A small firm that builds machines to order for single customers needs a six-wheeled, cube-shaped utility robot. Gardeners, caretakers and people who can't carry much want a companion that follows them on paths and short grass, brings tools or shopping along, and pulls a hand wagon.

The load must stay dry and locked. People should see at dusk which end is the front, and the customer expects a plain, closed cube with few openings. The robot has to notice a stair or kerb edge ahead of it. With a flat battery, the owner must still be able to open it and push it home. Customers repair it with hand tools, and a damaged wheel is the likeliest repair. It is a middle-priced product: cost matters, and fifty a year must pay for any tooling.

| Need | Target or limit |
|---|---|
| Volume | 50 a year |
| Load inside | 20 kg, at least 45 litres |
| Towing and parking | 30 kg wagon on a 10° slope |
| Wagon's drawbar | eye 20 mm thick for a 10 mm pin, about 100 mm above ground; pulls up to 300 N |
| Speed | at least 5 km/h |
| Stop from full speed, level, no wagon | within 0.5 m |
| Running time | 6 h at a mean 80 W, from 36 V to suit the firm's chargers |
| Size, lid shut | at most 750 mm each way |
| Empty mass | 35 kg |
| Ground clearance | at least 45 mm |
| Door thresholds | 20 mm |
| Pull on the locked lid | 300 N |
| Weather | rain, -20 to 40 °C |
| Emergency stop | ISO 13850 |

The designer's answer:

**What the slope asks of six wheels**

I start with the hill. I expect about 42 kg of robot, and with 20 kg inside and 30 kg behind, 92 kg climbs 10°. Gravity takes 92 × 9.81 × sin 10° = 157 N. Short grass adds about 67 N at a rolling coefficient of 0.075. With 200 mm wheels, 224 N × 0.1 m / 6 is 3.7 N m a wheel. The tyres need a grip of 224 / 599 = 0.37, so all six must drive.

For structural loads I take three times the weight. The worst case is the loaded robot landing on one wheel: 62 × 9.81 × 3 = 1.8 kN.

Three 200 mm wheels at a pitch of 211 mm take up 622 mm of length. Steered wheels would turn more freely, but at 30° of lock each would sweep 79 mm inward from its middle, into the frame. I steer by driving the sides at different speeds. Turning on the spot drags the four end tyres sideways: 4 × 0.6 × 101 N × 0.211 m = 51 N m, or 3.0 N m a wheel.

Both cases fit a gearless hub motor rated at 5 N m and 12 N m peak. At 160 rpm it gives 6 km/h. The alternative is one gearmotor a side with chains, but its chain case would lie where I want the suspension arms, and it would run in mud.

**Keeping all six tyres loaded**

On a rigid frame, one bump can unload two wheels. I put the middle and rear wheel of each side on a bogie arm, pivoted halfway between them, so that they share their load equally. The front axles stay fixed on a beam.

The customer wants a closed cube, so the arches stand only 6 mm off the tyres. That leaves the bogies 2° each way, or 105.5 × sin 2° = 3.7 mm at a wheel, with rubber buffers at the ends. A swing of 10° would need 18 mm and gaping arches. I accept the small travel: the bogies equalise load and don't climb. The only springing is the tyre, one piece of microcellular polyurethane foam that can't puncture and is levered off when worn.

**A wheel that comes off with hand tools**

Each wheel hangs on a hollow 42CrMo4 axle, clamped by a cap and four M6 screws. The leads run through its 9 mm bore to a sealed plug on the frame. At the clamp's edge the flat leaves a section modulus of about 316 mm³, so 1.8 kN × 52 mm gives 300 MPa against 750.

The magnets sit in a turned aluminium hub shell that runs on a 6002 and a 6003 bearing. The 6003 takes about 1.1 kN of the blow. A lip seal and an O-ring close the hub.

Parking on the slope needs 157 N × 0.1 m = 15.7 N m. Two spring-applied brakes of 8 N m would only just hold. Four, on the front and rear wheels, have torque enough, but with the tub empty 123 N pull downhill and only 406 N press on all the tyres. The four would need a grip of 123 / (406 × 4 / 6) = 0.45, more than wet grass may give, and robot and wagon could slide away. So I brake all six wheels, for 48 N m and a grip of 123 / 406 = 0.30. The last two brakes cost 1.6 kg.

**A dry bay under a frame that carries everything**

A load-bearing plastic shell would save metal, but it creeps and moves with heat. I weld a frame instead: a 2 mm 5052 floor, 6061 channels 80 mm high round a sealed bay, and 20 mm square posts up to a ring. At fifty a year, sawn stock and laser-cut sheet need a jig and no dies.

The front beam is the weak member. The 1.8 kN blow bends it with about 193 N m, and 193 000 / 1 763 mm³ is 109 MPa, close to what welded 6061 bears. The floor plate helps, but a drop test has to confirm it; if the beam yields, a 3 mm wall brings this down to 83 MPa.

The bay holds the 36 V, 14 Ah battery, three two-channel drivers bolted to the floor for cooling, the converter, the contactor and the control board. Its cover squeezes a 6 mm sponge to 4 mm.

The shell is rotationally moulded HDPE, which needs one inexpensive mould for the whole cube. Over 30 K it grows about 2 mm more in height than the frame, so it hangs from the top ring and its skirt slides on four pins.

The tub is vacuum-formed ASA with 3.5° of draft and holds about 55 litres. It stands on two removable 16 mm tubes. At three times the payload each tube sees 300 N × 496 mm / 4 = 37 N m, or about 97 MPa.

**A lid that can be tugged**

The lid is two ASA skins round a foam core. It turns on pins in a fixed aluminium bar. From 20 to -20 °C the lid shrinks (90 - 23) × 10⁻⁶ × 502 × 40 = 1.35 mm more than the bar, so I leave 1 mm of play at each end. An 80 N gas spring holds it open.

A motor-driven bolt would need power to lock as well as to open. I use a slam latch whose claw bears on an arc about its own pivot, so a pull can't turn it. At 300 N the claw's 8 × 3 mm shank sees about 90 MPa. A 2 mm striker would see 300 N × 14 mm / 18 mm³ = 233 MPa at the screw holes in its foot, about where 304 yields, so it is 3 mm thick, for 300 × 14 / 40.5 = 104 MPa. A small servo only trips it. A key on the rear panel opens it through a Bowden cable, without power.

**Seeing, stopping and being pushed home**

A smoked window across the front frames two lit eyes and hides a depth camera, ranging antennas that find the owner's tag, the computer and two drop sensors. The drop sensors tip 37° down and see the ground in the wheels' track about 0.7 m ahead of the front axle. Two more sit at the rear, with two ultrasonic sensors.

At 6 km/h and a grip of 0.6 the robot brakes in 0.24 m, and 0.1 s of delay adds 0.17 m. Downhill at 10° with the wagon, only (359 - 157) / 92 = 2.2 m/s² remains and the stop grows to 0.8 m, beyond what the sensors see. The computer's inertial unit feels the slope, and the software has to hold the robot to about 2 km/h there, so that with the tub empty and a wet grip of 0.38, at (154 - 123) / 72 = 0.43 m/s², it still stops in about 0.41 m. Below a grip of 123 / 406 = 0.30 it would slide on at any speed, so the grip on wet grass must be measured before this limit is final.

The stop button's closed contacts lie in the supply of the contactor's and the brakes' coils, so it works without software. A separate 24 V, 0.8 Ah reserve opens the brakes while a button is held. Six coils draw 2.5 A, so it lasts 0.8 / 2.5 h, or 19 minutes when new; I count on 17.

**Cables, assembly and service**

There are no hoses. Each motor cable has a free bow between axle and plug, which on the bogies takes up their movement. One harness rises to the face and one to the rear panel.

The frame is welded, reamed and coated first. Then come the bay's units, the bogies, the well liners and the wheels, which are built aside. The bay is closed, the shell lowered, and latch, face, tub, lid and rear panel follow. To change a wheel, the owner unscrews and lifts out the tub, pulls the plug and undoes four screws from above, with a long ball-ended key because the top ring and the shell's top overhang two or three of them. The plug then has to be worked out past the clamp and through the liner, which is to be tried on the first robot. To open the bay, the two tubes under the tub come out as well.

**Check against the brief**

- Load: volume met, about 55 litres against 45. The tubes bear 20 kg, with 97 MPa at three times that against a yield of 240; the tub's 2 mm floor is to be tested with a load that stands beside them.
- Towing: met on torque, 3.7 of 5 N m; wet grass may not give the grip of 0.37, or (123 + 52) / 406 = 0.43 with the tub empty, so the climb is to be tested there. At the 0.38 taken above the empty robot fails: it needs tyres with more grip, or at least 17 kg in the tub if the buyer agrees.
- Parking: met on brake torque, 48 against 15.7 N m. With the tub empty the tyres need a grip of 0.30, and below it robot and wagon slide away. Whether wet grass gives that much is to be tested with all six braked.
- Hitch: met. The jaw opens 26 mm at a height of 102 mm, and 300 N gives under 20 MPa in its 4 mm flanges.
- Speed: met on the level, 6 km/h, or 5 with the cap below. Down a 10° slope the software has to hold the robot to about 2 km/h, less than the 5 asked for; the buyer must say whether that will do.
- Stop: 0.41 m worked out, to be tested. At a wet grip of 0.38 it is 0.37 + 0.17 = 0.54 m, a miss, so the software must cap the speed at 5 km/h, for 0.40 m.
- Running time: missed in hard frost or once the battery has aged; only a new one in mild weather lasts long enough, 504 Wh / 80 W = 6.3 h. Steady towing uphill drains it in about an hour. The battery must be larger. Its size has still to be worked out from its cells' capacity at -20 °C and when aged, and it takes more mass and a taller bay, for this one is full. The model that follows doesn't have it yet.
- Size: met, 674 long over lenses and hitch, 652 wide over hubcaps, 644 high, against 750.
- Mass: missed. Wheels 19.2, bogies 1.7, frame 6.9, battery 3.4, shell and face 4.2, lid 2.9, tub 1.5 and electronics 2 make about 42 kg. I know no cheap way to save 7 kg: can the buyer accept that, plus what the larger battery adds?
- Ground clearance: 52 mm against 45 under the buffers' studs, less the loaded tyres' squash, which has to be measured.
- Thresholds: 20 mm is to be tested. Kerbs need a ramp.
- Stair and kerb edges: seen 0.7 m ahead. On the level in the wet, with wagon and empty tub, the stop takes 0.81 m at 6 km/h but 0.58 m at the cap; to be tested.
- Flat battery: the key opens the lid, and the brakes stay free for 17 minutes. How far home is must be asked.
- Front at dusk: two lit eyes, to be tried outdoors.
- Lid pull: to be tested. Claw and striker hold, at about 90 and 104 MPa, but the lid is only bonded.
- Rain, cold and heat: to be tested.
- ISO 13850: to be assessed on the first robot. The stop circuit's performance level must be worked out first, and the release button judged, for it frees the brakes even with the stop pressed.
- Volume: suits processes with little tooling. Price: not costed; parts, and moulds spread over fifty a year, have to be priced before release.

design.py (build123d, millimetres) builds the pieces and their assembly, and ends with product, the parts list, where each made piece names the folder of its shop programs. Its other words: bodies: what moves as one, the first standing still; joins: how the copies of a body hold; joints: a tree, each at 0 in the pose drawn; after: joints that move first; holds_by: the pair that keeps a setting, or hand, or load; stops: copies that meet at the end of a range; loops: pins that close a linkage; followers: pushed along until they touch; rolls: how it runs on the floor; springs: their two ends; cables: drawn only; order: each copy with the way it comes from, and how far; show: about six seconds of the product at work; comes_out: pulls right out; along: threaded on before the wire is fixed; in_place: wound, tied or threaded where it sits; carries: the load of its use; yearly: how many are made in a year; spec: the ratings, loads, sizes and flows of such a product; drives: what moves each axis; tools: tool points with their payload; tolerances: datums, sizes and fits that matter, by piece. Part 1 of 4:

FILE: design.py
"""Six-wheel cube utility robot: six hub motors, two bogies, a sealed drive bay, a cargo tub under a latched lid, and a lit face.

The face looks toward -y and +x is the robot's left side."""
import functools
import math

from build123d import *


# ---------------------------------------------------------------- axes
WHEEL_D = 200
AXLE_Z = WHEEL_D / 2
AXLE_PITCH = 211
AXLE_YS = (-AXLE_PITCH, 0, AXLE_PITCH)
TRACK = 570
PIVOT_Y = AXLE_PITCH / 2  # bogie pivots
BOGIE_SWING = 2  # degrees each way: what the arches leave
HINGE_Y, HINGE_Z = 305, 634
LID_SWING = 100
LATCH_Y, LATCH_Z = -286, 575  # the claw's pivot
LATCH_SWING, CLAW_SWING = 90, 17.3  # the servo's turn, and how far that opens the claw
SIDES = (1, -1)  # left, right

# ---------------------------------------------------------------- shell and face
BODY_W, BODY_L, BODY_R = 560, 626, 40
BODY_Z0, BODY_Z1 = 68, 623
SHELL_WALL = 3
ARCH_R, ARCH_X, ARCH_CUSP_Z = 106, 240, 135
BELLY_L = 525  # the opening that passes over the frame
SILL_NOTCH = (-118, -47, 298)  # x0, x1, y: it passes the leads behind the bay
HATCH_W, HATCH_L, HATCH_R = 434, 454, 57  # the opening for the tub
HITCH_GAP_W, HITCH_GAP_Z, HITCH_GAP_R = 48, 128, 8
STRIKER_GAP = (-22, 22, -290, -270)  # x0, x1, y0, y1
STRUT_GAP = (-266, -240, 28, 220)
STRUT_GAP_R = 6
BRACKET_GAP_W, BRACKET_GAP_Y = 58, 296
ROUTED_R = 5  # corners of routed openings
FACE_Z0, FACE_Z1, FACE_END_Y = 354, 617, -225
FACE_TAPER_L, FACE_TAPER_H = 29, 7
FACE_T, FACE_PROUD = 2, 2
FACE_RECESS, RECESS_BLEND = 3, 30  # the face stands on the frame, and the moulded shell may stray this far behind it; a blend runs out from the face's edge
FACE_WINDOW_W, FACE_WINDOW_Z = 484, (378, 576)
FACE_SEAL_T, FACE_SEAL_X, FACE_SEAL_SQUEEZE = 6, 214, 1.6
EYE_W, EYE_H, EYE_PITCH, EYE_Z = 75, 137, 210, 486
EYE_SIDE_R, EYE_END_R, EYE_CORNER_R = 250, 60, 28
LENS_T, LENS_PROUD, LENS_PLAY = 3, 1, 0.1
PANEL_W, PANEL_H, PANEL_T, PANEL_Z = 340, 140, 1.5, 500  # rear panel
PANEL_LAP, PANEL_SCREW_INSET, PANEL_R = 18, 10, 10

# ---------------------------------------------------------------- lid
LID_W, LID_L = 562, 630
LID_ROOM, LID_WALL = 16, 1.9  # between the two skins, and each skin as formed from 2 mm sheet
LID_R = LID_ROOM / 2 + LID_WALL
LID_BOND = 0.15  # the glue line between their rims
LID_NOTCH_X, LID_NOTCH_Y, LID_NOTCH_R = 251, 295, 2
LID_LINE_X, LID_LINE_Y, LID_LINE_W, LID_LINE_DEPTH = 250, -299, 1.5, 0.6
LID_SLIT_Y = 275  # the panel line is cut through from here back
LID_SLOT_W, LID_SLOT_L, LID_SLOT_Y, LID_SLOT_T = 40, 10, -233, 2
RECESS_W, RECESS_Y, RECESS_R, RECESS_DEPTH = 496, (-296, 276), 22, 6  # the liner clears the tub's flange
CORE_T = LID_ROOM - RECESS_DEPTH
CORE_W, CORE_Y = 440, (-220, 250)
GASKET_W, GASKET_T, GASKET_INSET = 9, 7, 5
STRIP_D, STRIP_FLAT, STRIP_PLAY = 18, 8, 1  # at each end: in frost the lid shrinks more than the strip
HINGE_PIN_D, HINGE_PIN_L, HINGE_PIN_DEPTH = 6, 40, 14  # ISO 2338; the lid's rim keeps them in
HINGE_BUSH = dict(bore=6, od=8, length=10, flange=12, t=1)
HINGE_ARM_W, HINGE_ARM_L = 16, 130
SPINE_WALL = 1.5
BRACKET_X, BRACKET_W, BRACKET_T, BRACKET_PITCH = 186, 50, 3, 30
BRACKET_Y0, BRACKET_TOP = 240, 640
STRUT_L, STRUT_STROKE, STRUT_TUBE, STRUT_ROD = 375, 150, 15, 6
STRUT_END, STRUT_BODY, STRUT_EYE_D, STRUT_EYE_W = 22, 175, 12, 6
STRUT_PIN_D, STRUT_PIN_L, STRUT_THREAD_L = 6, 8, 8
STRUT_AHEAD, STRUT_BELOW, STRUT_FOOT_Z = 108, 20, 578  # its upper eye from the hinge, and its lower eye; open, its lever is 100
LUG_L, LUG_W, LUG_H, LUG_PITCH = 34, 8, 20, 22
ANCHOR_LEG, ANCHOR_WALL, ANCHOR_H = 30, 6, 20
STRIKER_W, STRIKER_T, STRIKER_FOOT, STRIKER_PITCH, STRIKER_SCREW = 36, 3, 24, 20, 14
STRIKER_SHIM = (4.3, 9, 0.8)  # ISO 7089: none, one or two under each screw set the gasket's squeeze
STRIKER_EYE_W, STRIKER_EYE_H, STRIKER_BAR = 10, 13, 6  # the eye ends well below the bend
STRIKER_BLOCK_W, STRIKER_BLOCK_L, STRIKER_BLOCK_Y = 50, 66, -255
MAGNET_X, MAGNET_Z = -12, 606

# ---------------------------------------------------------------- slam latch: pairs are measured rearward and up from the claw's pivot
CLAW_T, CLAW_HUB_D, CLAW_R, CLAW_TOP, CLAW_PLAY = 3, 18, 31, 44, 0.2
CLAW_TIP, CLAW_SHANK, CLAW_LEAD_IN, CLAW_TAIL = -5, (4, 12), 55, 46
CLAW_RELIEF = (22, 32, 3)  # from, to, deep: the tail's underside passes over the face carrier's edge
CLAW_BUSH = dict(bore=8, od=10, length=5.5, flange=15, t=1)
CLAW_WASHER, CLAW_PIN_L, CLAW_THREAD_L, CLAW_FLOAT = (6.4, 12, 1.6), 6, 11, 0.1  # ISO 7089, and a shoulder screw
SERVO_OUTPUT, TRIP_R, TRIP_D, TRIP_WASHER = (38, 3), 7, 5.5, (3.2, 7, 0.5)  # a screw's head on the horn presses the claw's tail down
SPRING_AT, SPRING_PIP, WIRE_EYE = 40, (4, 3), 3
SPRING = dict(wire=0.6, outer=7.6, active_coils=10, free_length=34, fitted_length=26)  # 2.6 N shut, 6.5 N open
LATCH_PLATE_T, LATCH_BOSS_D, LATCH_UPSTAND, LATCH_SHELF, SERVO_PLAY = 12, 20, 10, 20, 0.5
CABLE_STOP, STOP_PITCH, ADJUSTER_L, ADJUSTER_HEAD = (10, 10, 22), 15, 14, (8, 8)
LOCK_AT, LOCK_HOLE, LOCK_L, LOCK_CRANK, LOCK_SWING = (112, 525), (19.2, 16.2), 16, 10, 90  # x, z on the rear panel: its key pulls the claw open without power
LOCK_STOP_Z, LOCK_SPACER = 497, 10

# ---------------------------------------------------------------- tub
TUB_W, TUB_L, TUB_DEPTH, TUB_R, TUB_FOOT_R, TUB_DRAFT = 420, 440, 330, 50, 25, 3.5
TUB_WALL, TUB_FLANGE, TUB_LIP_R = 2, 476, 5
TUB_SCREW_YS = (-170, 0, 170)

# ---------------------------------------------------------------- welded frame but for the floor plate's edge
FLOOR_W, FLOOR_L, FLOOR_T, FLOOR_R, FLOOR_Z = 480, 556, 2, 22, 62  # FLOOR_Z is its upper face
SKIRT_PIN_X, SKIRT_PIN_Y, SKIRT_PIN, SKIRT_HOLE = 150, 271.5, (6, 18), 12  # the shell hangs from the top ring, and its skirt slides on these pins
RAIL_H, RAIL_LEG, RAIL_WALL = 80, 25, 2
BAY_X, BAY_Y0, BAY_Y1 = 167, -161, 235  # inner faces of the drive bay
RAIL_Y0, RAIL_Y1 = BAY_Y0 - RAIL_LEG, BAY_Y1 + RAIL_LEG
RAIL_Z, BAY_TOP = FLOOR_Z + RAIL_H / 2, FLOOR_Z + RAIL_H
FLANGE_HOLE = 15  # rivet nuts from the channel's back
COVER_SCREW_YS, COVER_SCREW_X = (-170, -32, 106, 244), 60
COVER_T, COVER_SKIRT, COVER_PLAY, SEAL_T = 0.8, 12, 0.5, 1.5
BAY_GASKET_T, COVER_SPACER = 6, (5.3, 10, 3)
BEAM_W, BEAM_H, BEAM_WALL, BEAM_L = 50, 20, 2, 476
TUBE, TUBE_WALL, TUBE_R = 20, 1.5, 0.5  # posts and top ring
POST_X, POST_Y = 230, 250
CRADLE_TUBE, BEARER_Y, HEAD_ACCESS = 16, 70, 10.2  # the bearers carry the tub's floor, and come out to open the bay
RIB, GUSSET_H, GUSSET_T = (4, 12), 60, 3  # flat bar that ties the posts and the floor's edges to beam and rails
NUT_HOLE, NUT_HEAD, NUT_HEAD_ROOM, NUT_THREAD = 7, 1, 11, (-3, -9)  # blind rivet nuts M5
RING_TOP = BODY_Z1 - SHELL_WALL - NUT_HEAD
POST_L = RING_TOP - TUBE - FLOOR_Z
LINER_T, LINER_L, LINER_TOP, LINER_SHELF, LINER_SHELF_R, LINER_HOLE = 1.5, 602, 214, 29, 24, 34  # 6 inside the shell; a motor's plug passes the hole
LINER_X = POST_X + TUBE / 2 + NUT_HEAD
LINER_SCREW_ZS = (110, 190)
GLAND_HOLE = 12.2
ENTRY_Z = 121  # the level of the glands and of the motors' sockets, just above the pivot tube
FRONT_GLAND = (-92, ENTRY_Z)  # x, z: the face harness
REAR_GLANDS = ((-100, ENTRY_Z), (-65, ENTRY_Z))  # rear harness, charge lead
MOTOR_SOCKET_YS, MOTOR_SOCKET_HOLE = (-124, -94, 54), 16.5  # far from their axles, so that the leads have length to flex
MOTOR_SOCKET, PLUG_D, PLUG_AXIS, PLUG_TAIL = (10, 3, 10), 22, 16, (14, 30)  # inside the wall, flange, outside; the elbow's tail lies so far off the wall
VENT, VENT_GROOVE = (100, ENTRY_Z), (16, 1.15)  # the groove under its head takes an O-ring 12 x 1.5
JAW_T, JAW_GAP, JAW_BASE_W, JAW_W, JAW_FLANGE, JAW_PITCH, JAW_SCREW = 4, 26, 60, 40, 24, 40, 16.5
HITCH_PAD = (10, 16)  # tapped, so that no screw passes the bay's wall
JAW_NECK, HITCH_Y = 13, 338
HITCH_PIN_D, HITCH_PIN_L, HITCH_PIN_HOLE, CLIP_WIRE = 10, 40, 35.5, 2.5  # ISO 2341 B, DIN 11024
CLEAR = {3: 3.4, 4: 4.5, 5: 5.5, 6: 6.6}  # clearance holes, ISO 273
PITCH = {3: 0.5, 4: 0.7, 5: 0.8, 6: 1}
WAVE_WASHER = (5.3, 10, 0.5)  # DIN 137, under the heads that bear on plastic

# ---------------------------------------------------------------- bogies and axle clamps
CLAMP_X, CLAMP_W, CLAMP_L = 215.5, 35, 44
CLAMP_PITCH = (18, 28)
CLAMP_TOP, CAP_T = 5.5, 10  # the seat's face above the axle; the cap's screws take 5 N m
CLAMP_TAP, CLAMP_DRILL = 12.5, 15
ARM_BELOW, ARM_H, ARM_BOSS = 19, 40, 40
ARM_WINDOW = (25, 56, 7)  # across, along, corner radius
ARM_WINDOW_Y = 52
PIVOT_BUSH = dict(bore=20, od=23, length=16.5, flange=30, t=1.5)
PIVOT_PLAY, PIVOT_WASHER_T = 0.25, 1
PIVOT_TUBE_D, PIVOT_TUBE_WALL, PIVOT_REAM = 28, 5, 84
PIVOT_TUBE_X = CLAMP_X - CLAMP_W / 2 - PIVOT_BUSH["t"] - PIVOT_PLAY - PIVOT_WASHER_T
PIN_X = CLAMP_X + CLAMP_W / 2 + PIVOT_BUSH["t"] + PIVOT_PLAY
PIN_D, PIN_L, PIN_HEAD, PIN_BORE, PIN_BORE_DEPTH, PIN_SCREW_X = 19.95, 120, 4, 15, 64, 124  # the pin and its screw reach past the tube's weld
PIN_MARK = (3, 2, 11.5)  # across, deep, from the axis: a hole in the head, in line with the tapped one, clocks the pin
BUFFER_D, BUFFER_TOP_D, BUFFER_H = 25, 21, 17  # the arm meets it halfway through its swing
BUFFER_STUD, BUFFER_STUD_L, BUFFER_PLATE = 6, 10, (16, 1.5)

# ---------------------------------------------------------------- wheel: z runs outward from the tyre's middle
TYRE_W, TYRE_BEAD_W, TYRE_BULGE_R = 67, 60, 84
TYRE_SHOULDER = (94, 28)
TREAD_DEPTH, TREAD_W, TREAD_DROP, TREAD_GROOVE, TREAD_BLOCK, TREAD_COUNT = 2.6, 52, 2, 3.5, 13.4, 36
RIM_D, RIM_LIP_D, RIM_LIP_Z, RIM_LIP_R = 147, 149, 36, 4
TYRE_STRETCH, TYRE_RIB_PLAY = 3, 0.5
CAP_D, CAP_Z, CAP_R, CAP_WALL, CAP_PLAY = 130, 41, 4, 0.8, 0.1
HUB_Z = TYRE_BEAD_W / 2
WELL_D, WELL_Z = 136, (-19, 27)  # the drop between the two bead seats takes the tyre's rib
HUB_BORE, HUB_BORE_2 = 132, 131
HUB_FLOOR_Z, HUB_END_Z = 31, 33
MANDREL_D, MANDREL_DEPTH, MANDREL_PLAY = 6, 12, 0.1  # a rod in the axle's tip guides the magnets over the stator
MEMBRANE = (0, 14, 0.3)  # it then closes the rod's hole, and lets the hub breathe
BOSS_D, BOSS_FLATS, BOSS_Z = 42, 38, 18
HUB_SCREW_PCD, HUB_SCREWS, HUB_TAP, HUB_DRILL = 139.5, 6, 7, 9.5
OUTER_BEARING, OUTER_BEARING_Z = (15, 32, 9), 19  # 6002, clearance C3
INNER_BEARING, INNER_BEARING_Z = (17, 35, 10), -19  # 6003, clearance C3
END_FLOAT, BEARING_PRESS = 0.15, 0.018  # the outer rings turn under the load, so they are the tight ones; retaining compound holds them in a hot hub
SHELL_SEAT_D, COVER_SEAT_D = OUTER_BEARING[1] - BEARING_PRESS, INNER_BEARING[1] - BEARING_PRESS
RELIEF_D, RELIEF_Z = 25, 29.5
LIP_SEAL, LIP_SEAL_Z = (17, 30, 7), -26.5
HUB_COVER_T, SPIGOT_D, SPIGOT_BORE, DISH_Z, SEAL_LIP_D = 2.5, 131.9, 125, (-27.5, -25.5), 18
ORING_BORE, ORING_CORD, ORING_GROOVE, ORING_Z = 128, 1.5, (129.6, 2), -27.7
AXLE_D, AXLE_FLAT, AXLE_END_Z, AXLE_BORE = 16, 6.5, -85, 9
AXLE_PLAY, SEAL_RAMP = 0.04, 1.5
SEAL_TRACK_D = LIP_SEAL[0] - 0.1  # within h11, DIN 3760; once plated, it still lets the bearing pass
AXLE_STEP_Z = CLAMP_X + CLAMP_W / 2 - TRACK / 2
COLLAR_D, LEAD_HOLE, LEAD_Z = 21, 8, -3
LEAD_SLEEVE, CABLE_SLEEVE = (6.8, 7.95, 9), (7, 8.95, 12)  # both are potted in with silicone
KEY, KEY_Z, KEY_DEPTHS = (5, 12), 10, (3, 2.4)  # DIN 6885 A
KEYWAY_W = KEY[0] - 0.02  # P9
WEB_Z, WEB_T, CARRIER_HUB_D, CARRIER_HUB_Z, CARRIER_PRESS = 3, 3, 27, 17, 0.04
CARRIER_BORE, CARRIER_RIB_D, CARRIER_RIB_T, BOND_PLAY = 83, 90, 2, 0.05
STATOR_D, STATOR_BORE, STATOR_Z, SLOTS, SLOT_RS, TOOTH_W, END_TURN = 120, 88, (-19, -1), 27, (47, 58.5), 6, 5
MAGNET_RING_Z, MAGNET_RING_BORE, MAGNET_T, POLES = (-20, 0), 121, 2.5, 30
ENCODER_D, ENCODER_Z, READER_X, READER_W, READER_PITCH = 52, (-16, -9), (26.6, 36.4), 16, 9
BRAKED = (0, 1, 2, 3, 4, 5)  # every wheel: on wet grass, four may not hold robot and wagon
BRAKE_D, BRAKE_H, BRAKE_PCD, BRAKE_ANGLE, BRAKE_LEAD_Y = 100, 21, 66, 60, 24
DISC_LEAD_IN = 1.5

# ---------------------------------------------------------------- electrics
BATTERY = (150, 200, 72)
BATTERY_Y, BATTERY_POLE_X, BATTERY_POLE_Z = -12, 68, FLOOR_Z + 53
TRAY_T, TRAY_W, TRAY_LIP = 1, 110, 16
STRAP_T, STRAP_W, STRAP_Y, STRAP_FOOT, STRAP_STUDS, PAD_T, PAD_SQUEEZE = 1.5, 60, 10, 20, (176, 36), 3, 1
EAR_T = 3  # mounting ears of the bought units
DRIVER, DRIVER_STUDS = (64, 96, 24), 110
DRIVER_PLACES = ((126, -92, 0), (-126, -92, 0), (20, 168, 90))  # x, y, turn
DRIVER_PLUGS = dict(a=(0, -32), b=(0, 32), power=(-16, 0), control=(16, 0))
CONVERTER, CONVERTER_STUDS, CONVERTER_AT = (64, 60, 26), 74, (122, 164)
RESERVE, RESERVE_STUDS, RESERVE_AT = (56, 80, 22), 90, (132, 34)  # it opens the brakes when all else is dead
GEAR_Y, GEAR_PITCH, GEAR_STUDS, GEAR_POLE = -137, 60, 49, 8  # fuse, contactor and bus bar stand in a row
FUSE, CONTACTOR, BUS_BAR = (34, 38, 24), (34, 38, 42), (34, 34, 24)
SOCKET_H = 3  # a plug's seat above its unit
BOARD_T, BOARD_R, BOARD_HOLE = 1.6, 3, 3.2
CHASSIS_BOARD, CHASSIS_HOLES, CHASSIS_AT, CHASSIS_STANDOFF = (110, 84), (98, 72), (-104, 166), 10
CHASSIS_PLUGS = dict(J1=(32, -36), J2=(-24.5, -34), J3=(9, 34), J4=(48, -19), J5=(48, -1), J6=(48, 17), J7=(36, 34), J8=(30.5, -7.5))
EYE_BOARD, EYE_HOLES, EYE_STANDOFF, EYE_PLUG = (88, 136), (76, 96), 20, (37, 0)
LED_GRID, LED_PITCH = (4, 8), 16
STANDOFF_D, STANDOFF_THREAD = 4.2, 4  # those in the bay's floor are blind, and tapped so deep
CARRIER_W, CARRIER_Z, CARRIER_T, CARRIER_LIP, TAPE_T, TAPE_W = 478, (398, 558), 1, 15, 2.3, 12
CARRIER_Y = -POST_Y - TUBE / 2
CARRIER_SCREW_ZS, CLINCH_NUT = (430, 530), (6.4, 8.7, 2)  # its hole, and its body
GROMMET_HOLE, GROMMET_BORE, GROMMET_Y = 20, 17, -290  # in the carrier's floor only, where no rain falls in; the plugs pass
TIE_ZS, TIE_W, TIE_T, BUNDLE = (235, 320), 3.6, 1.2, (7.2, 14)  # the harnesses rise on the inner side of the right posts
COMPUTER, COMPUTER_Z, COMPUTER_HOLES = (100, 80, 32), 443, (86, 58)
CAMERA, CAMERA_Z, CAMERA_PITCH, CAMERA_SPACER = (90, 25, 25), 535, 45, 20
ANTENNA, ANTENNA_AT, ANTENNA_PITCH = (30, 46, 8), (190, 500), 30
JUNCTION, JUNCTION_PITCH, FACE_JUNCTION, REAR_JUNCTION_Z = (60, 28, 26), 44, (-105, 470), 468
DROP_SENSOR, DROP_FRONT, DROP_REAR = (24, 14, 14), (185, 445), (130, 466)  # x, z: each sees the ground in its wheels' track, 0.7 m before them
WEDGE, WEDGE_TILT, WEDGE_ROLL, WEDGE_SEAT, WEDGE_BORE = (28, 24, 3), 37, 16, 1, 5  # wide, long, and its thin end
WEDGE_SCREWS, WEDGE_PILOT, SENSOR_SLEEVE = ((9, 6), (-9, 6)), (2.2, 10), (3, WEDGE_BORE - 0.05, 10)
BUTTON_Z, BUTTON_HOLE, KEY_SWITCH_X, CHARGE_X, CHARGE_HOLE = 520, 22.3, 65, -65, 16.2
RELEASE_X, RELEASE_STROKE = -120, 4
CONTACTS_L = 38
SONAR_X, SONAR_Z, SONAR_HOLE = 78, 466, 20
SERVO, SERVO_AXIS, SERVO_EARS, SERVO_HOLES = (40.4, 20), 10.1, 54.5, (49.5, 10)  # standard size servo
SERVO_Z, SERVO_EAR_T, HORN_D, HORN_Z = (-26.7, 10), 2.5, 20, (12.5, 16.5)

# ---------------------------------------------------------------- sizes that follow from those above
FACE_Y = -BODY_L / 2 - FACE_PROUD
PANEL_Y = BODY_L / 2 + NUT_HEAD
TUB_TOP = BODY_Z1 + TUB_WALL
BEARER_Z = TUB_TOP - TUB_DEPTH - TUB_WALL - CRADLE_TUBE / 2
CRADLE_Z = BEARER_Z - CRADLE_TUBE - NUT_HEAD
CRADLE_X = POST_X + (TUBE + CRADLE_TUBE) / 2  # outside the posts, so that a driver reaches the axle clamps from above
CRADLE_SIDE_L, BEARER_L = 2 * POST_Y + TUBE, 2 * CRADLE_X + CRADLE_TUBE
BEARER_SCREWS = [(s * CRADLE_X, e * BEARER_Y) for s in SIDES for e in SIDES]
RIB_Y = (AXLE_YS[0] + BEAM_W / 2, POST_Y - TUBE / 2)
GUSSET_X = (BAY_X + RAIL_WALL, POST_X - TUBE / 2)
CEILING = RECESS_DEPTH - LID_R  # the recess in the lid's underside, from the hinge's level
ARM_X = LID_NOTCH_X + HINGE_ARM_W / 2
STRUT_FACE_X = -ARM_X + LUG_W / 2
STRUT_X = STRUT_FACE_X + STRUT_PIN_L / 2
STRUT_TOP = (HINGE_Y - STRUT_AHEAD, HINGE_Z - STRUT_BELOW)
_open = math.radians(LID_SWING)
_top_open = (HINGE_Y - STRUT_AHEAD * math.cos(_open) - STRUT_BELOW * math.sin(_open), HINGE_Z + STRUT_AHEAD * math.sin(_open) - STRUT_BELOW * math.cos(_open))
STRUT_FOOT = (_top_open[0] - math.sqrt(STRUT_L**2 - (_top_open[1] - STRUT_FOOT_Z) ** 2), STRUT_FOOT_Z)  # fully out when the lid is open
STRUT_SHUT = math.dist(STRUT_TOP, STRUT_FOOT)
LATCH_FACE_X = -CLAW_T / 2 - CLAW_BUSH["t"] - CLAW_FLOAT - CLAW_WASHER[2]
LATCH_BACK_X = LATCH_FACE_X - LATCH_PLATE_T
SERVO_X = LATCH_BACK_X - SERVO_EAR_T
COVER_SEAT_Z = BAY_TOP + NUT_HEAD + COVER_SPACER[2]
BATTERY_Z = FLOOR_Z + TRAY_T
STRAP_H = BATTERY[2] + PAD_T - PAD_SQUEEZE
COVER_SCREWS = [(s * (BAY_X + FLANGE_HOLE), y) for s in SIDES for y in COVER_SCREW_YS] + [(s * COVER_SCREW_X, y) for s in SIDES for y in (BAY_Y0 - FLANGE_HOLE, BAY_Y1 + FLANGE_HOLE)]
SKIRT_PINS = [(s * SKIRT_PIN_X, e * SKIRT_PIN_Y) for s in SIDES for e in SIDES]
TUB_SCREWS = [(s * POST_X, y) for s in SIDES for y in TUB_SCREW_YS]
PANEL_SCREWS = [(k * (PANEL_W - 2 * PANEL_SCREW_INSET) / 6, e * (PANEL_H / 2 - PANEL_SCREW_INSET)) for k in (3, 1, -1, -3) for e in SIDES]
BRACKET_XS = [s * BRACKET_X + e * BRACKET_PITCH / 2 for s in SIDES for e in SIDES]
JAW_SCREWS = [(s * JAW_PITCH / 2, RAIL_Z + e * (JAW_GAP / 2 + JAW_SCREW)) for e in SIDES for s in SIDES]
BUFFERS = [(s * CLAMP_X, y) for s in SIDES for y in AXLE_YS[1:]]
GROMMET_XS = [s * EYE_PITCH / 2 + EYE_PLUG[0] for s in SIDES]
UNIT_STUDS = (
    [(x + e * DRIVER_STUDS / 2 * bool(turn), y + e * DRIVER_STUDS / 2 * (not turn)) for x, y, turn in DRIVER_PLACES for e in SIDES]
    + [(CONVERTER_AT[0], CONVERTER_AT[1] + e * CONVERTER_STUDS / 2) for e in SIDES]
    + [(RESERVE_AT[0], RESERVE_AT[1] + e * RESERVE_STUDS / 2) for e in SIDES]
    + [(k * GEAR_PITCH + e * GEAR_STUDS / 2, GEAR_Y) for k in (-1, 0, 1) for e in SIDES]
)
CUT = Mode.SUBTRACT


# ================================================================ features
def grid(pitches, centre=(0, 0)):
    """The four corners of a rectangular hole pattern."""
    return [(centre[0] + s * pitches[0] / 2, centre[1] + e * pitches[1] / 2) for s in SIDES for e in SIDES]


def ring_of(count, pcd, start=0):
    return [(pcd / 2 * math.cos(a), pcd / 2 * math.sin(a)) for a in (math.radians(start + 360 * k / count) for k in range(count))]


def barrel(d, z0, z1, mode=Mode.ADD):
    with Locations((0, 0, (z0 + z1) / 2)):
        Cylinder(d / 2, abs(z1 - z0), mode=mode)


def block(x0, x1, y0, y1, z0, z1, mode=Mode.ADD):
    with Locations(((x0 + x1) / 2, (y0 + y1) / 2, (z0 + z1) / 2)):
        Box(abs(x1 - x0), abs(y1 - y0), abs(z1 - z0), mode=mode)


def bores(places, d, z0, z1):
    """Holes along z, or along the z of each place."""
    with Locations(*places):
        barrel(d, z0, z1, CUT)


def blind_taps(places, d, tap, drill):
    """Tapped holes from the z = 0 of each place down, with the core hole below the thread."""
    bores(places, d, -tap, 0)
    bores(places, d - PITCH[d], -drill, 0)


def toward(point, z_dir, x_dir=None):
    """A place whose z points along z_dir."""
    return Plane(origin=point, x_dir=x_dir or ((0, 1, 0) if z_dir[0] else (1, 0, 0)), z_dir=z_dir).location


X, Y, Z = (1, 0, 0), (0, 1, 0), (0, 0, 1)
BACK_X, FRONT, DOWN = (-1, 0, 0), (0, -1, 0), (0, 0, -1)


def chamfered(points):
    """A run of (r, z) corners; a third number breaks that corner."""
    out = []
    for k, (r, z, *size) in enumerate(points):
        for other in (points[k - 1], points[(k + 1) % len(points)]) if size else (None,):
            share = size[0] / math.dist((r, z), other[:2]) if other else 0
            out.append((r + share * (other[0] - r), z + share * (other[1] - z)) if other else (r, z))
    return out


def half_section(points):
    """The sketch of a turned piece, to revolve about z."""
    with BuildSketch(Plane.XZ) as section:
        with BuildLine():
            Polyline(*chamfered(points), close=True)
        make_face()
    return section.sketch


def folded(plane, points, t, radius=None):
    """The edge view of bent sheet: points lie on its middle line, and the bends have that inner radius (one thickness if left out)."""
    with BuildSketch(plane) as section:
        with BuildLine():
            FilletPolyline(*points, radius=(radius or t) + t / 2)
        trace(line_width=t)
    return section.sketch


def plate(w, h, r, z=0, centre=(0, 0)):
    with BuildSketch(Plane.XY.offset(z)) as outline:
        with Locations(centre):
            RectangleRounded(w, h, r)
    return outline.sketch


def flat_bar(w, h, length):
    """Stock along z, from z = 0."""
    with BuildPart() as bar:
        block(-w / 2, w / 2, -h / 2, h / 2, 0, length)
    return bar.part


def opening(x0, x1, y0, y1, r, z):
    return plate(x1 - x0, y1 - y0, r, z, ((x0 + x1) / 2, (y0 + y1) / 2))


# ================================================================ shell and face
def face_outline(grow=0):
    """The face seen from the side, run on past the front."""
    with BuildSketch(Plane.YZ) as outline:
        with BuildLine():
            ahead, knee = FACE_Y - 10, FACE_END_Y - FACE_TAPER_L
            Polyline((ahead, FACE_Z0), (knee, FACE_Z0), (FACE_END_Y, FACE_Z0 + FACE_TAPER_H), (FACE_END_Y, FACE_Z1 - FACE_TAPER_H), (knee, FACE_Z1), (ahead, FACE_Z1), close=True)
        make_face()
        if grow:
            offset(amount=grow, kind=Kind.INTERSECTION)
    return outline.sketch


def body_plan(inset):
    return plate(BODY_W - 2 * inset, BODY_L - 2 * inset, BODY_R - inset)


@functools.cache
def body_form(inset=0):
    """The rounded cube with the recess that takes the face; with an inset, the room inside a wall of that thickness."""
    with BuildPart() as recess:
        extrude(face_outline(RECESS_BLEND + inset), amount=BODY_W / 2 + 2 * RECESS_BLEND, both=True)
        extrude(body_plan(FACE_RECESS + inset), amount=BODY_Z1 + 2 * RECESS_BLEND, mode=CUT)
        floor = [f for f in recess.faces() if abs(f.normal_at().Z) < 1e-6 and abs(f.center().X) < BODY_W / 2 and -BODY_L / 2 < f.center().Y < FACE_END_Y]
        rim = [e for f in floor for e in f.edges() if sum(e in g.edges() for g in floor) == 1]
        fillet(rim, RECESS_BLEND + inset)
    with BuildPart() as form:
        block(inset - BODY_W / 2, BODY_W / 2 - inset, inset - BODY_L / 2, BODY_L / 2 - inset, BODY_Z0 + inset, BODY_Z1 - inset)
        fillet(form.edges(), BODY_R - inset)
        add(recess.part, mode=CUT)
    return form.part


def hatch_outline():
    """The opening for the tub, and two separate ones behind it for the hinge brackets."""
    with BuildSketch() as outline:
        RectangleRounded(HATCH_W, HATCH_L, HATCH_R)
        with Locations(*[(s * BRACKET_X, (BRACKET_Y0 - 4 + BRACKET_GAP_Y) / 2) for s in SIDES]):
            RectangleRounded(BRACKET_GAP_W, BRACKET_GAP_Y - BRACKET_Y0 + 4, ROUTED_R)
    return outline.sketch


def make_body_shell():
    with BuildPart() as shell:
        add(body_form())
        add(body_form(SHELL_WALL), mode=CUT)
        for side in SIDES:  # three arches that run into each other
            with BuildSketch(Plane.YZ.offset(side * ARCH_X)):
                with Locations(*[(y, AXLE_Z) for y in AXLE_YS]):
                    Circle(ARCH_R)
                Rectangle(2 * AXLE_PITCH, ARCH_CUSP_Z, align=(Align.CENTER, Align.MIN))
            extrude(amount=side * (BODY_R + 10), mode=CUT)
        block(-ARCH_X - 1, ARCH_X + 1, -BELLY_L / 2, BELLY_L / 2, 0, AXLE_Z, CUT)
        extrude(opening(*SILL_NOTCH[:2], 0, SILL_NOTCH[2], HITCH_GAP_R, 0), amount=AXLE_Z, mode=CUT)
        with BuildSketch(Plane.XZ.offset(-BELLY_L / 2 + 1)):
            RectangleRounded(HITCH_GAP_W, 2 * HITCH_GAP_Z, HITCH_GAP_R)
        extrude(amount=-BODY_L / 4, mode=CUT)
        below = BODY_Z1 - BODY_R + 5
        extrude(Pos(Z=below) * hatch_outline(), amount=BODY_R, mode=CUT)
        extrude(opening(*STRIKER_GAP, ROUTED_R, below), amount=BODY_R, mode=CUT)
        extrude(opening(*STRUT_GAP, STRUT_GAP_R, below), amount=BODY_R, mode=CUT)
        with BuildSketch(Plane.XZ.offset(BODY_L / 2 - 10)):
            with Locations((0, sum(FACE_WINDOW_Z) / 2)):
                RectangleRounded(FACE_WINDOW_W, FACE_WINDOW_Z[1] - FACE_WINDOW_Z[0], ROUTED_R)
        extrude(amount=20, mode=CUT)
        with BuildSketch(Plane.XZ.offset(10 - BODY_L / 2)):
            with Locations((0, PANEL_Z)):
                RectangleRounded(PANEL_W - 2 * PANEL_LAP, PANEL_H - 2 * PANEL_LAP, PANEL_R)
                with Locations(*PANEL_SCREWS):
                    Circle(NUT_HOLE / 2)
        extrude(amount=-20, mode=CUT)
        bores(SKIRT_PINS, SKIRT_HOLE, 0, AXLE_Z)
        bores(TUB_SCREWS, CLEAR[6], below, BODY_Z1 + 1)  # wide, for the shell grows in the sun
    return shell.part


def eye_outline(shrink=0):
    with BuildSketch() as eye:
        SlotOverall(EYE_H - 2 * shrink, 2 * (EYE_END_R - shrink), rotation=90)
        for side in SIDES:
            with Locations((side * (EYE_SIDE_R - EYE_W / 2), 0)):
                Circle(EYE_SIDE_R - shrink, mode=Mode.INTERSECT)
        fillet([v for v in eye.vertices() if abs(v.X) > 1 and abs(v.Y) > 1], EYE_CORNER_R - shrink)
    return eye.sketch


def make_face_window():
    """Smoked: black to the eye, clear to the camera's infrared."""
    with BuildPart() as face:
        extrude(body_plan(-FACE_PROUD), amount=FACE_Z1 + 1)
        extrude(body_plan(FACE_T - FACE_PROUD), amount=FACE_Z1 + 1, mode=CUT)
        extrude(face_outline(), amount=BODY_W, both=True, mode=Mode.INTERSECT)
        for side in SIDES:
            extrude(toward((side * EYE_PITCH / 2, FACE_Y + 10, EYE_Z), FRONT) * eye_outline(), amount=20, dir=FRONT, mode=CUT)
    return face.part


def make_eye_lens():
    with BuildPart() as lens:
        extrude(eye_outline(LENS_PLAY), amount=LENS_T, dir=Z)
    return lens.part


def make_face_carrier():
    """A hat section: its back takes the electronics, and its lips the face. With the two end seals they make a closed box, which is screwed on from inside the body."""
    back, lip = CARRIER_Y - CARRIER_T / 2, FACE_Y + FACE_T + TAPE_T + CARRIER_T / 2
    low, high = CARRIER_Z[0] + CARRIER_T / 2, CARRIER_Z[1] - CARRIER_T / 2
    with BuildPart() as carrier:
        run = [(lip, CARRIER_Z[0] - CARRIER_LIP), (lip, low), (back, low), (back, high), (lip, high), (lip, CARRIER_Z[1] + CARRIER_LIP)]
        extrude(folded(Plane.YZ, run, CARRIER_T), amount=CARRIER_W / 2, both=True)
        for d, spots in ((CLINCH_NUT[0], CARRIER_SCREWS), (STANDOFF_D, EYE_STANDOFFS), (CLEAR[3], UNIT_SCREWS + JUNCTION_SCREWS + CAMERA_SCREWS + wedge_screws(*DROP_FRONT))):
            bores([toward((x, back, z), Y) for x, z in spots], d, -1, 1)
        bores([(x, GROMMET_Y, low) for x in GROMMET_XS], GROMMET_HOLE, -1, 1)
    return carrier.part


CARRIER_SCREWS = [(s * POST_X, z) for s in SIDES for z in CARRIER_SCREW_ZS]
EYE_STANDOFFS = [p for s in SIDES for p in grid(EYE_HOLES, (s * EYE_PITCH / 2, EYE_Z))]
CAMERA_SCREWS = [(s * CAMERA_PITCH / 2, CAMERA_Z) for s in SIDES]
UNIT_SCREWS = grid(COMPUTER_HOLES, (0, COMPUTER_Z)) + [(s * ANTENNA_AT[0], ANTENNA_AT[1] + e * ANTENNA_PITCH / 2) for s in SIDES for e in SIDES]
JUNCTION_SCREWS = [(FACE_JUNCTION[0] + s * JUNCTION_PITCH / 2, FACE_JUNCTION[1]) for s in SIDES]


def wedge_screws(x, z):
    """x and z of the screws of a left and a right wedge, each rolled so that its sensor looks outward."""
    cos, sin = math.cos(math.radians(WEDGE_ROLL)), math.sin(math.radians(WEDGE_ROLL))
    return [(s * (x + u * cos - v * sin), z + u * sin + v * cos) for s in SIDES for u, v in WEDGE_SCREWS]


WEDGE_MIDDLE = WEDGE[2] + WEDGE[1] / 2 * math.tan(math.radians(WEDGE_TILT))
WEDGE_SLOPE = Pos(Z=WEDGE_MIDDLE) * Rot(X=WEDGE_TILT)


def make_sensor_wedge():
    """Tips a drop sensor down from an upright wall; its y is up."""
    w, length, thin = WEDGE
    with BuildPart() as wedge:
        with BuildSketch(Plane.YZ):
            Polygon((-length / 2, 0), (length / 2, 0), (length / 2, 2 * WEDGE_MIDDLE - thin), (-length / 2, thin), align=None)
        extrude(amount=w / 2, both=True)
        fillet(wedge.edges().filter_by(Axis.Z), 2)
        with Locations(WEDGE_SLOPE):
            Box(DROP_SENSOR[0] + 0.6, DROP_SENSOR[1] + 0.6, 2 * WEDGE_SEAT, mode=CUT)
        barrel(WEDGE_BORE, 0, 2 * WEDGE_MIDDLE, CUT)
        bores(WEDGE_SCREWS, WEDGE_PILOT[0], 0, WEDGE_PILOT[1])
    return wedge.part


def make_face_seal():
    """Closes an end of the carrier, bedded in silicone; its y runs forward from the carrier's back. Drawn at its free size: the face presses on it."""
    high, deep = CARRIER_Z[1] - CARRIER_Z[0] - 2 * CARRIER_T, CARRIER_Y - CARRIER_T - FACE_Y - FACE_T + FACE_SEAL_SQUEEZE
    with BuildPart() as seal:
        extrude(plate(high, deep, CARRIER_T, 0, (0, deep / 2)), amount=FACE_SEAL_T)
    return seal.part


def make_face_tape():
    """Seals the face to the carrier and holds it for good; a repair cuts it with a wire."""
    with BuildPart() as tape:
        block(-CARRIER_W / 2, CARRIER_W / 2, -TAPE_W / 2, TAPE_W / 2, 0, TAPE_T)
    return tape.part


SWITCH_XS = (0, KEY_SWITCH_X, RELEASE_X)  # stop button, key switch, brake release
LOCK_THROW = LOCK_CRANK * math.sin(math.radians(LOCK_SWING / 2))
LOCK_WIRE_X = LOCK_AT[0] - LOCK_THROW
LOCK_STOP_SCREWS = [(LOCK_WIRE_X + s * STOP_PITCH / 2, LOCK_STOP_Z) for s in SIDES]


def make_rear_panel():
    """Seen from behind the robot: its x runs against the robot's."""
    with BuildPart() as panel:
        extrude(plate(PANEL_W, PANEL_H, PANEL_R), amount=PANEL_T)
        bores(PANEL_SCREWS, CLEAR[6], 0, PANEL_T)
        bores([(-x, BUTTON_Z - PANEL_Z) for x in SWITCH_XS], BUTTON_HOLE, 0, PANEL_T)
        bores([(-CHARGE_X, BUTTON_Z - PANEL_Z)], CHARGE_HOLE, 0, PANEL_T)
        bores([(s * SONAR_X, SONAR_Z - PANEL_Z) for s in SIDES], SONAR_HOLE, 0, PANEL_T)
        bores([(s * DROP_REAR[0], DROP_REAR[1] - PANEL_Z) for s in SIDES], WEDGE_BORE, 0, PANEL_T)
        small = [(s * JUNCTION_PITCH / 2, REAR_JUNCTION_Z) for s in SIDES] + wedge_screws(*DROP_REAR) + LOCK_STOP_SCREWS
        bores([(-x, z - PANEL_Z) for x, z in small], CLEAR[3], 0, PANEL_T)
        with BuildSketch():  # two flats keep the lock from turning
            with Locations((-LOCK_AT[0], LOCK_AT[1] - PANEL_Z)):
                Circle(LOCK_HOLE[0] / 2)
                Rectangle(*LOCK_HOLE, mode=Mode.INTERSECT)
        extrude(amount=PANEL_T, mode=CUT)
    return panel.part


def make_panel_gasket():
    with BuildPart() as gasket:
        extrude(plate(PANEL_W, PANEL_H, PANEL_R), amount=SEAL_T)
        extrude(plate(PANEL_W - 2 * PANEL_LAP, PANEL_H - 2 * PANEL_LAP, PANEL_R), amount=SEAL_T, mode=CUT)
        bores(PANEL_SCREWS, NUT_HEAD_ROOM, 0, SEAL_T)
    return gasket.part


def make_well_liner():
    """Closes the wheel wells of one side: a wall behind the tyres and a shelf above them."""
    with BuildPart() as liner:
        run = [(LINER_T / 2, FLOOR_Z), (LINER_T / 2, LINER_TOP - LINER_T / 2), (LINER_SHELF, LINER_TOP - LINER_T / 2)]
        extrude(folded(Plane.XZ, run, LINER_T), amount=LINER_L / 2, both=True)
        fillet(liner.edges().filter_by(Axis.Z).group_by(Axis.X)[-1], LINER_SHELF_R)
        fillet(liner.edges().filter_by(Axis.X).group_by(Axis.Z)[0], BODY_R - 4)
        bores([toward((0, y, AXLE_Z), X) for y in AXLE_YS], LINER_HOLE, 0, LINER_T)
        bores([toward((0, e * POST_Y, z), X) for e in SIDES for z in LINER_SCREW_ZS], CLEAR[6], 0, LINER_T)
    return liner.part


# ================================================================ tub
def tub_form(grow=0):
    """The tub's room, hanging from z = 0; grown, its outside."""
    lean = (TUB_DEPTH + grow) * math.tan(math.radians(TUB_DRAFT))
    with BuildPart() as form:
        loft([plate(TUB_W + 2 * grow, TUB_L + 2 * grow, TUB_R + grow).face(), plate(TUB_W + 2 * (grow - lean), TUB_L + 2 * (grow - lean), TUB_R + grow - lean, -TUB_DEPTH - grow).face()], ruled=True)
        fillet(form.edges().group_by(Axis.Z)[0], TUB_FOOT_R + grow)
    return form.part


def tub_mouth(part, z):
    """Where the tub's wall meets a flange at that level."""
    return part.faces().filter_by(Plane.XY).sort_by(lambda f: (abs(f.center().Z - z), -f.outer_wire().length))[0].inner_wires()[0].edges()


def make_cargo_tub():
    with BuildPart() as tub:
        block(-TUB_FLANGE / 2, TUB_FLANGE / 2, -TUB_FLANGE / 2, TUB_FLANGE / 2, -TUB_WALL, 0)
        add(tub_form(TUB_WALL))
        fillet(tub_mouth(tub, -TUB_WALL), TUB_LIP_R - TUB_WALL)
        add(tub_form(), mode=CUT)
        fillet(tub_mouth(tub, 0), TUB_LIP_R)
        bores(TUB_SCREWS, CLEAR[6], -TUB_WALL, 0)
    return tub.part


# ================================================================ lid: z = 0 is the level of the hinge
def lid_dome(inset=0):
    """The upper half of the lid with its round rim."""
    with BuildPart() as dome:
        Box(LID_W - 2 * inset, LID_L - 2 * inset, 4 * (LID_R - inset), align=(Align.CENTER, Align.CENTER, Align.MAX))
        fillet(dome.edges().sort_by(Axis.Z)[4:], LID_R - inset)
        split(bisect_by=Plane.XY.offset(inset - LID_R))
    return dome.part.translate((0, 0, LID_R - inset))


def liner_form(inset=0):
    """The lower half of the lid, with the recess over the tub."""
    grow = inset * math.tan(math.radians(22.5))
    w, length, middle = RECESS_W + 2 * grow, RECESS_Y[1] - RECESS_Y[0] + 2 * grow, (0, sum(RECESS_Y) / 2)
    with BuildPart() as form:
        add(mirror(lid_dome(inset), Plane.XY, mode=Mode.PRIVATE))
        extrude(plate(w, length, RECESS_R + grow, inset - LID_R, middle), amount=RECESS_DEPTH, taper=45, mode=CUT)
    return form.part


def hinge_notch():
    return opening(-LID_NOTCH_X, LID_NOTCH_X, LID_NOTCH_Y, LID_L, LID_NOTCH_R, -LID_R)


def make_lid_skin():
    with BuildPart() as skin:
        add(lid_dome())
        add(lid_dome(LID_WALL), mode=CUT)
        split(bisect_by=Plane.XY.offset(LID_BOND))
        extrude(hinge_notch(), amount=2 * LID_R, mode=CUT)
        extrude(plate(LID_SLOT_W, LID_SLOT_L, 2, 0, (0, LID_SLOT_Y)), amount=LID_R, mode=CUT)
        half, floor = LID_LINE_W / 2, LID_R - LID_LINE_DEPTH
        for y in (LID_LINE_Y, 0):  # the panel's front edge and its cross joint
            block(-LID_LINE_X, LID_LINE_X, y - half, y + half, floor, LID_R, CUT)
        for x in (LID_LINE_X, -LID_LINE_X):
            block(x - half, x + half, LID_LINE_Y - half, HINGE_Y, floor, LID_R, CUT)
            block(x - half, x + half, LID_SLIT_Y, HINGE_Y, 0, LID_R, CUT)
    return skin.part


LINER_OPENINGS = [  # x0, x1, y0, y1: striker and strut lug seat on the metal behind
    (-STRIKER_W / 2 - 3, STRIKER_W / 2 + 3, LATCH_Y - 3, LATCH_Y + STRIKER_FOOT + 2),
    (-ARM_X - LUG_W / 2 - 1.5, -ARM_X + LUG_W / 2 + 1.5, STRUT_TOP[0] - LUG_L / 2 - 2, STRUT_TOP[0] + LUG_L / 2 + 2),
]


def make_lid_liner():
    with BuildPart() as liner:
        add(liner_form())
        add(liner_form(LID_WALL), mode=CUT)
        extrude(hinge_notch(), amount=2 * LID_R, mode=CUT)
        for sides in LINER_OPENINGS:
            extrude(opening(*sides, 2, -LID_R), amount=LID_R, mode=CUT)
    return liner.part


def make_lid_core():
    with BuildPart() as core:
        extrude(opening(-CORE_W / 2, CORE_W / 2, *CORE_Y, 10, 0), amount=CORE_T)
    return core.part


def make_lid_gasket():
    """Drawn at its free thickness: the tub's flange squeezes it by a quarter."""
    with BuildPart() as gasket:
        for grow, mode in ((GASKET_INSET + GASKET_W, Mode.ADD), (GASKET_INSET, CUT)):
            extrude(plate(TUB_W + 2 * grow, TUB_L + 2 * grow, TUB_R + grow), amount=GASKET_T, mode=mode)
    return gasket.part

def make_slot_insert():
    with BuildPart() as insert:
        extrude(plate(LID_SLOT_W - 0.4, LID_SLOT_L - 0.4, 2), amount=LID_SLOT_T)
    return insert.part


STRIP_L = 2 * (LID_NOTCH_X - HINGE_BUSH["t"] - STRIP_PLAY)
STRIP_TAP, STRIP_DRILL, STRIP_FLAT_L = 10.5, 13, BRACKET_W + 4


def make_hinge_strip():
    """Along x; two flats at +y seat on the brackets."""
    with BuildPart() as strip:
        Cylinder(STRIP_D / 2, STRIP_L, rotation=(0, 90, 0))
        for side in SIDES:
            block(side * BRACKET_X - STRIP_FLAT_L / 2, side * BRACKET_X + STRIP_FLAT_L / 2, STRIP_FLAT, STRIP_D, -STRIP_D, STRIP_D, CUT)
            bores([toward((side * STRIP_L / 2, 0, 0), (side, 0, 0))], HINGE_PIN_D, -HINGE_PIN_DEPTH - 1, 0)
        blind_taps([toward((x, STRIP_FLAT, 0), Y) for x in BRACKET_XS], 5, STRIP_TAP, STRIP_DRILL)
    return strip.part


def make_hinge_arm():
    """Lies in the lid's rim, from the hinge's axis forward."""
    with BuildPart() as arm:
        with BuildSketch(Plane.YZ):
            Circle(LID_ROOM / 2)
            Rectangle(HINGE_ARM_L, LID_ROOM, align=(Align.MAX, Align.CENTER))
            Circle(HINGE_BUSH["od"] / 2, mode=CUT)
        extrude(amount=HINGE_ARM_W / 2, both=True)
        bores([(0, -STRUT_AHEAD + e * LUG_PITCH / 2) for e in SIDES], 4, -LID_ROOM, LID_ROOM)
    return arm.part


def square_tube(w, h, wall, length):
    """Stock along z, about its middle."""
    with BuildPart() as stock:
        extrude(plate(w, h, TUBE_R), amount=length / 2, both=True)
        Box(w - 2 * wall, h - 2 * wall, length, mode=CUT)
    return stock.part


def make_lid_spine():
    return square_tube(LID_ROOM, LID_ROOM, SPINE_WALL, 2 * LID_NOTCH_X)


def make_hinge_bracket():
    """From the top ring back, and up behind the hinge strip."""
    seat, back = RING_TOP + NUT_HEAD + BRACKET_T / 2, HINGE_Y + STRIP_FLAT + BRACKET_T / 2
    with BuildPart() as bracket:
        extrude(folded(Plane.YZ, [(BRACKET_Y0, seat), (back, seat), (back, BRACKET_TOP)], BRACKET_T), amount=BRACKET_W / 2, both=True)
        bores([(e * BRACKET_PITCH / 2, POST_Y, seat) for e in SIDES], CLEAR[5], -BRACKET_T, BRACKET_T)
        bores([toward((e * BRACKET_PITCH / 2, back, HINGE_Z), Y) for e in SIDES], CLEAR[5], -BRACKET_T, BRACKET_T)
    return bracket.part


LUG_EYE = LID_ROOM / 2 - STRUT_BELOW


def make_strut_lug():
    """Hangs from z = 0."""
    with BuildPart() as lug:
        block(-LUG_W / 2, LUG_W / 2, -LUG_L / 2, LUG_L / 2, -LUG_H, 0)
        bores([(0, e * LUG_PITCH / 2) for e in SIDES], CLEAR[4], -LUG_H, 0)
        bores([toward((0, 0, LUG_EYE), X)], 5, -LUG_W, LUG_W)
    return lug.part


ANCHOR_EYE = RING_TOP - TUBE - STRUT_FOOT_Z


def make_strut_anchor():
    with BuildPart() as anchor:
        block(0, ANCHOR_LEG, 0, ANCHOR_LEG, -ANCHOR_H / 2, ANCHOR_H / 2)
        block(ANCHOR_WALL, ANCHOR_LEG, ANCHOR_WALL, ANCHOR_LEG, -ANCHOR_H / 2, ANCHOR_H / 2, CUT)
        bores([toward((ANCHOR_EYE, 0, 0), Y)], 5, 0, ANCHOR_WALL)
    return anchor.part


STRIKER_TOP = HINGE_Z + CEILING + LID_WALL
STRIKER_SEAT = STRIKER_TOP - STRIKER_SHIM[2]
STRIKER_SCREW_Y = LATCH_Y + STRIKER_SCREW
STRIKER_HOLES = [(s * STRIKER_PITCH / 2, STRIKER_SCREW_Y - STRIKER_BLOCK_Y) for s in SIDES]


def make_striker_block():
    with BuildPart() as pad:
        block(-STRIKER_BLOCK_W / 2, STRIKER_BLOCK_W / 2, -STRIKER_BLOCK_L / 2, STRIKER_BLOCK_L / 2, 0, CORE_T)
        bores(STRIKER_HOLES, 4, 0, CORE_T)
    return pad.part


def make_striker():
    """Its origin is the latch's axis."""
    top, sill = STRIKER_SEAT - LATCH_Z - STRIKER_T / 2, CLAW_R - CLAW_PLAY
    with BuildPart() as striker:
        extrude(folded(Plane.YZ, [(0, sill - STRIKER_BAR), (0, top), (STRIKER_FOOT - 1, top)], STRIKER_T), amount=STRIKER_W / 2, both=True)
        block(-STRIKER_EYE_W / 2, STRIKER_EYE_W / 2, -STRIKER_T, STRIKER_T, sill, sill + STRIKER_EYE_H, CUT)
        bores([(s * STRIKER_PITCH / 2, STRIKER_SCREW, top) for s in SIDES], CLEAR[4], -STRIKER_T, STRIKER_T)
    return striker.part


TRIP_REST = 90 - LATCH_SWING / 2  # the pin stands so far ahead of upright
TAIL_TOP = SERVO_OUTPUT[1] + TRIP_R * math.cos(math.radians(TRIP_REST)) - TRIP_D / 2
SPRING_TOP, WIRE_EYE_AT = -CLAW_HUB_D / 2, (SPRING_AT, -WIRE_EYE)


def make_latch_claw():
    """The closing lid's striker slides down its nose and pushes it aside. The underside is an arc about the pivot, so a pull on the lid can't turn it."""
    front, back = CLAW_SHANK
    start, end, depth = CLAW_RELIEF
    land = math.sqrt(CLAW_R**2 - STRIKER_T**2)  # ahead of the striker it runs out level
    lip = land + 1
    crest = CLAW_TIP + (CLAW_TOP - lip) / math.tan(math.radians(CLAW_LEAD_IN))
    with BuildPart() as claw:
        with BuildSketch() as outline:
            Polygon((CLAW_TIP, 0), (back, 0), (back, CLAW_TOP), (crest, CLAW_TOP), (CLAW_TIP, lip), align=None)
            with BuildSketch(mode=CUT):
                Circle(CLAW_R)
                with Locations((-STRIKER_T, 0)):
                    Rectangle(CLAW_R, land, align=(Align.MAX, Align.MIN))
                with Locations((front, 0)):
                    Rectangle(CLAW_R, 2 * CLAW_R, align=(Align.MAX, Align.CENTER), mode=Mode.INTERSECT)
            Circle(CLAW_HUB_D / 2)
            with Locations((0, SPRING_TOP)):
                Rectangle(CLAW_TAIL, TAIL_TOP - SPRING_TOP, align=(Align.MIN, Align.MIN))
            fillet([v for v in outline.vertices() if v.X > front - 0.1 and v.Y > 0], 1.5)
            Polygon((CLAW_HUB_D / 2, SPRING_TOP), (end + depth, SPRING_TOP), (end, SPRING_TOP + depth), (start, SPRING_TOP + depth), align=None, mode=CUT)
            with Locations((SPRING_AT, SPRING_TOP)):
                Rectangle(*SPRING_PIP, align=(Align.CENTER, Align.MAX))
            Circle(CLAW_BUSH["od"] / 2, mode=CUT)
            with Locations(WIRE_EYE_AT):
                Circle(WIRE_EYE / 2, mode=CUT)
        extrude(amount=CLAW_T)
    return claw.part


def make_latch_spring():
    """At its fitted length"""
    return sleeve(SPRING["outer"] - 2 * SPRING["wire"], SPRING["outer"], SPRING["fitted_length"])


SERVO_MIDDLE = SERVO[0] / 2 - SERVO_AXIS  # the case's middle below the output
SERVO_WINDOW = (SERVO_OUTPUT[0], SERVO_OUTPUT[1] - SERVO_MIDDLE)
SERVO_SCREWS = grid(SERVO_HOLES[::-1], SERVO_WINDOW)
STOP_AT = (SPRING_AT, SPRING_TOP - SPRING["fitted_length"] - CABLE_STOP[1] / 2)
STOP_SCREWS = [(STOP_AT[0] + e * STOP_PITCH / 2, STOP_AT[1]) for e in SIDES]
LATCH_TOP, LATCH_SEAT = RING_TOP - TUBE - LATCH_Z, TUBE / 2 + NUT_HEAD - POST_Y - LATCH_Y  # under the ring, and on the rivet nut behind it
LATCH_SCREW_AT = (LATCH_SEAT + LATCH_UPSTAND, LATCH_TOP + TUBE / 2, LATCH_PLATE_T / 2)


def make_latch_bracket():
    """A pull on the lid presses its upper edge against the top ring; one screw behind the ring holds it."""
    window = (SERVO[1] + 2 * SERVO_PLAY, SERVO[0] + 2 * SERVO_PLAY)
    r, front, back = LATCH_BOSS_D / 2, SERVO_WINDOW[0] - window[0] / 2, LATCH_SCREW_AT[0]
    foot, top, shelf = STOP_AT[1] - CABLE_STOP[1] / 2 - 1, LATCH_TOP + TUBE - 1, LATCH_SEAT - NUT_HEAD - TUBE - LATCH_SHELF
    with BuildPart() as bracket:
        with BuildSketch():
            Polygon(
                (0, -r), (front, -r), (front, foot), (back, foot), (back, top), (LATCH_SEAT, top), (LATCH_SEAT, LATCH_TOP), (shelf, LATCH_TOP), (shelf, r), (0, r), align=None
            )
            Circle(r)
            with Locations(SERVO_WINDOW):
                Rectangle(*window, mode=CUT)
        extrude(amount=LATCH_PLATE_T)
        for d, spots in ((6, [(0, 0)]), (4, SERVO_SCREWS), (CLEAR[3], STOP_SCREWS)):
            bores(spots, d, 0, LATCH_PLATE_T)
        bores([toward(LATCH_SCREW_AT, X)], CLEAR[5], -LATCH_UPSTAND, 0)
    return bracket.part


STOP_WIRE = -LATCH_FACE_X  # the adjuster's distance from the seat


def make_cable_stop():
    """Seats on z = 0; the release cable's adjuster screws through it along y."""
    deep, high, length = CABLE_STOP
    with BuildPart() as stop:
        block(-length / 2, length / 2, -high / 2, high / 2, 0, deep)
        bores(pair(STOP_PITCH), 3, 0, deep)
        bores([toward((0, 0, STOP_WIRE), Y)], 5, -high, high)
    return stop.part


# ================================================================ frame
BATTERY_STUDS = grid(STRAP_STUDS, (0, STRAP_Y))
STUDS = UNIT_STUDS + BATTERY_STUDS + SKIRT_PINS
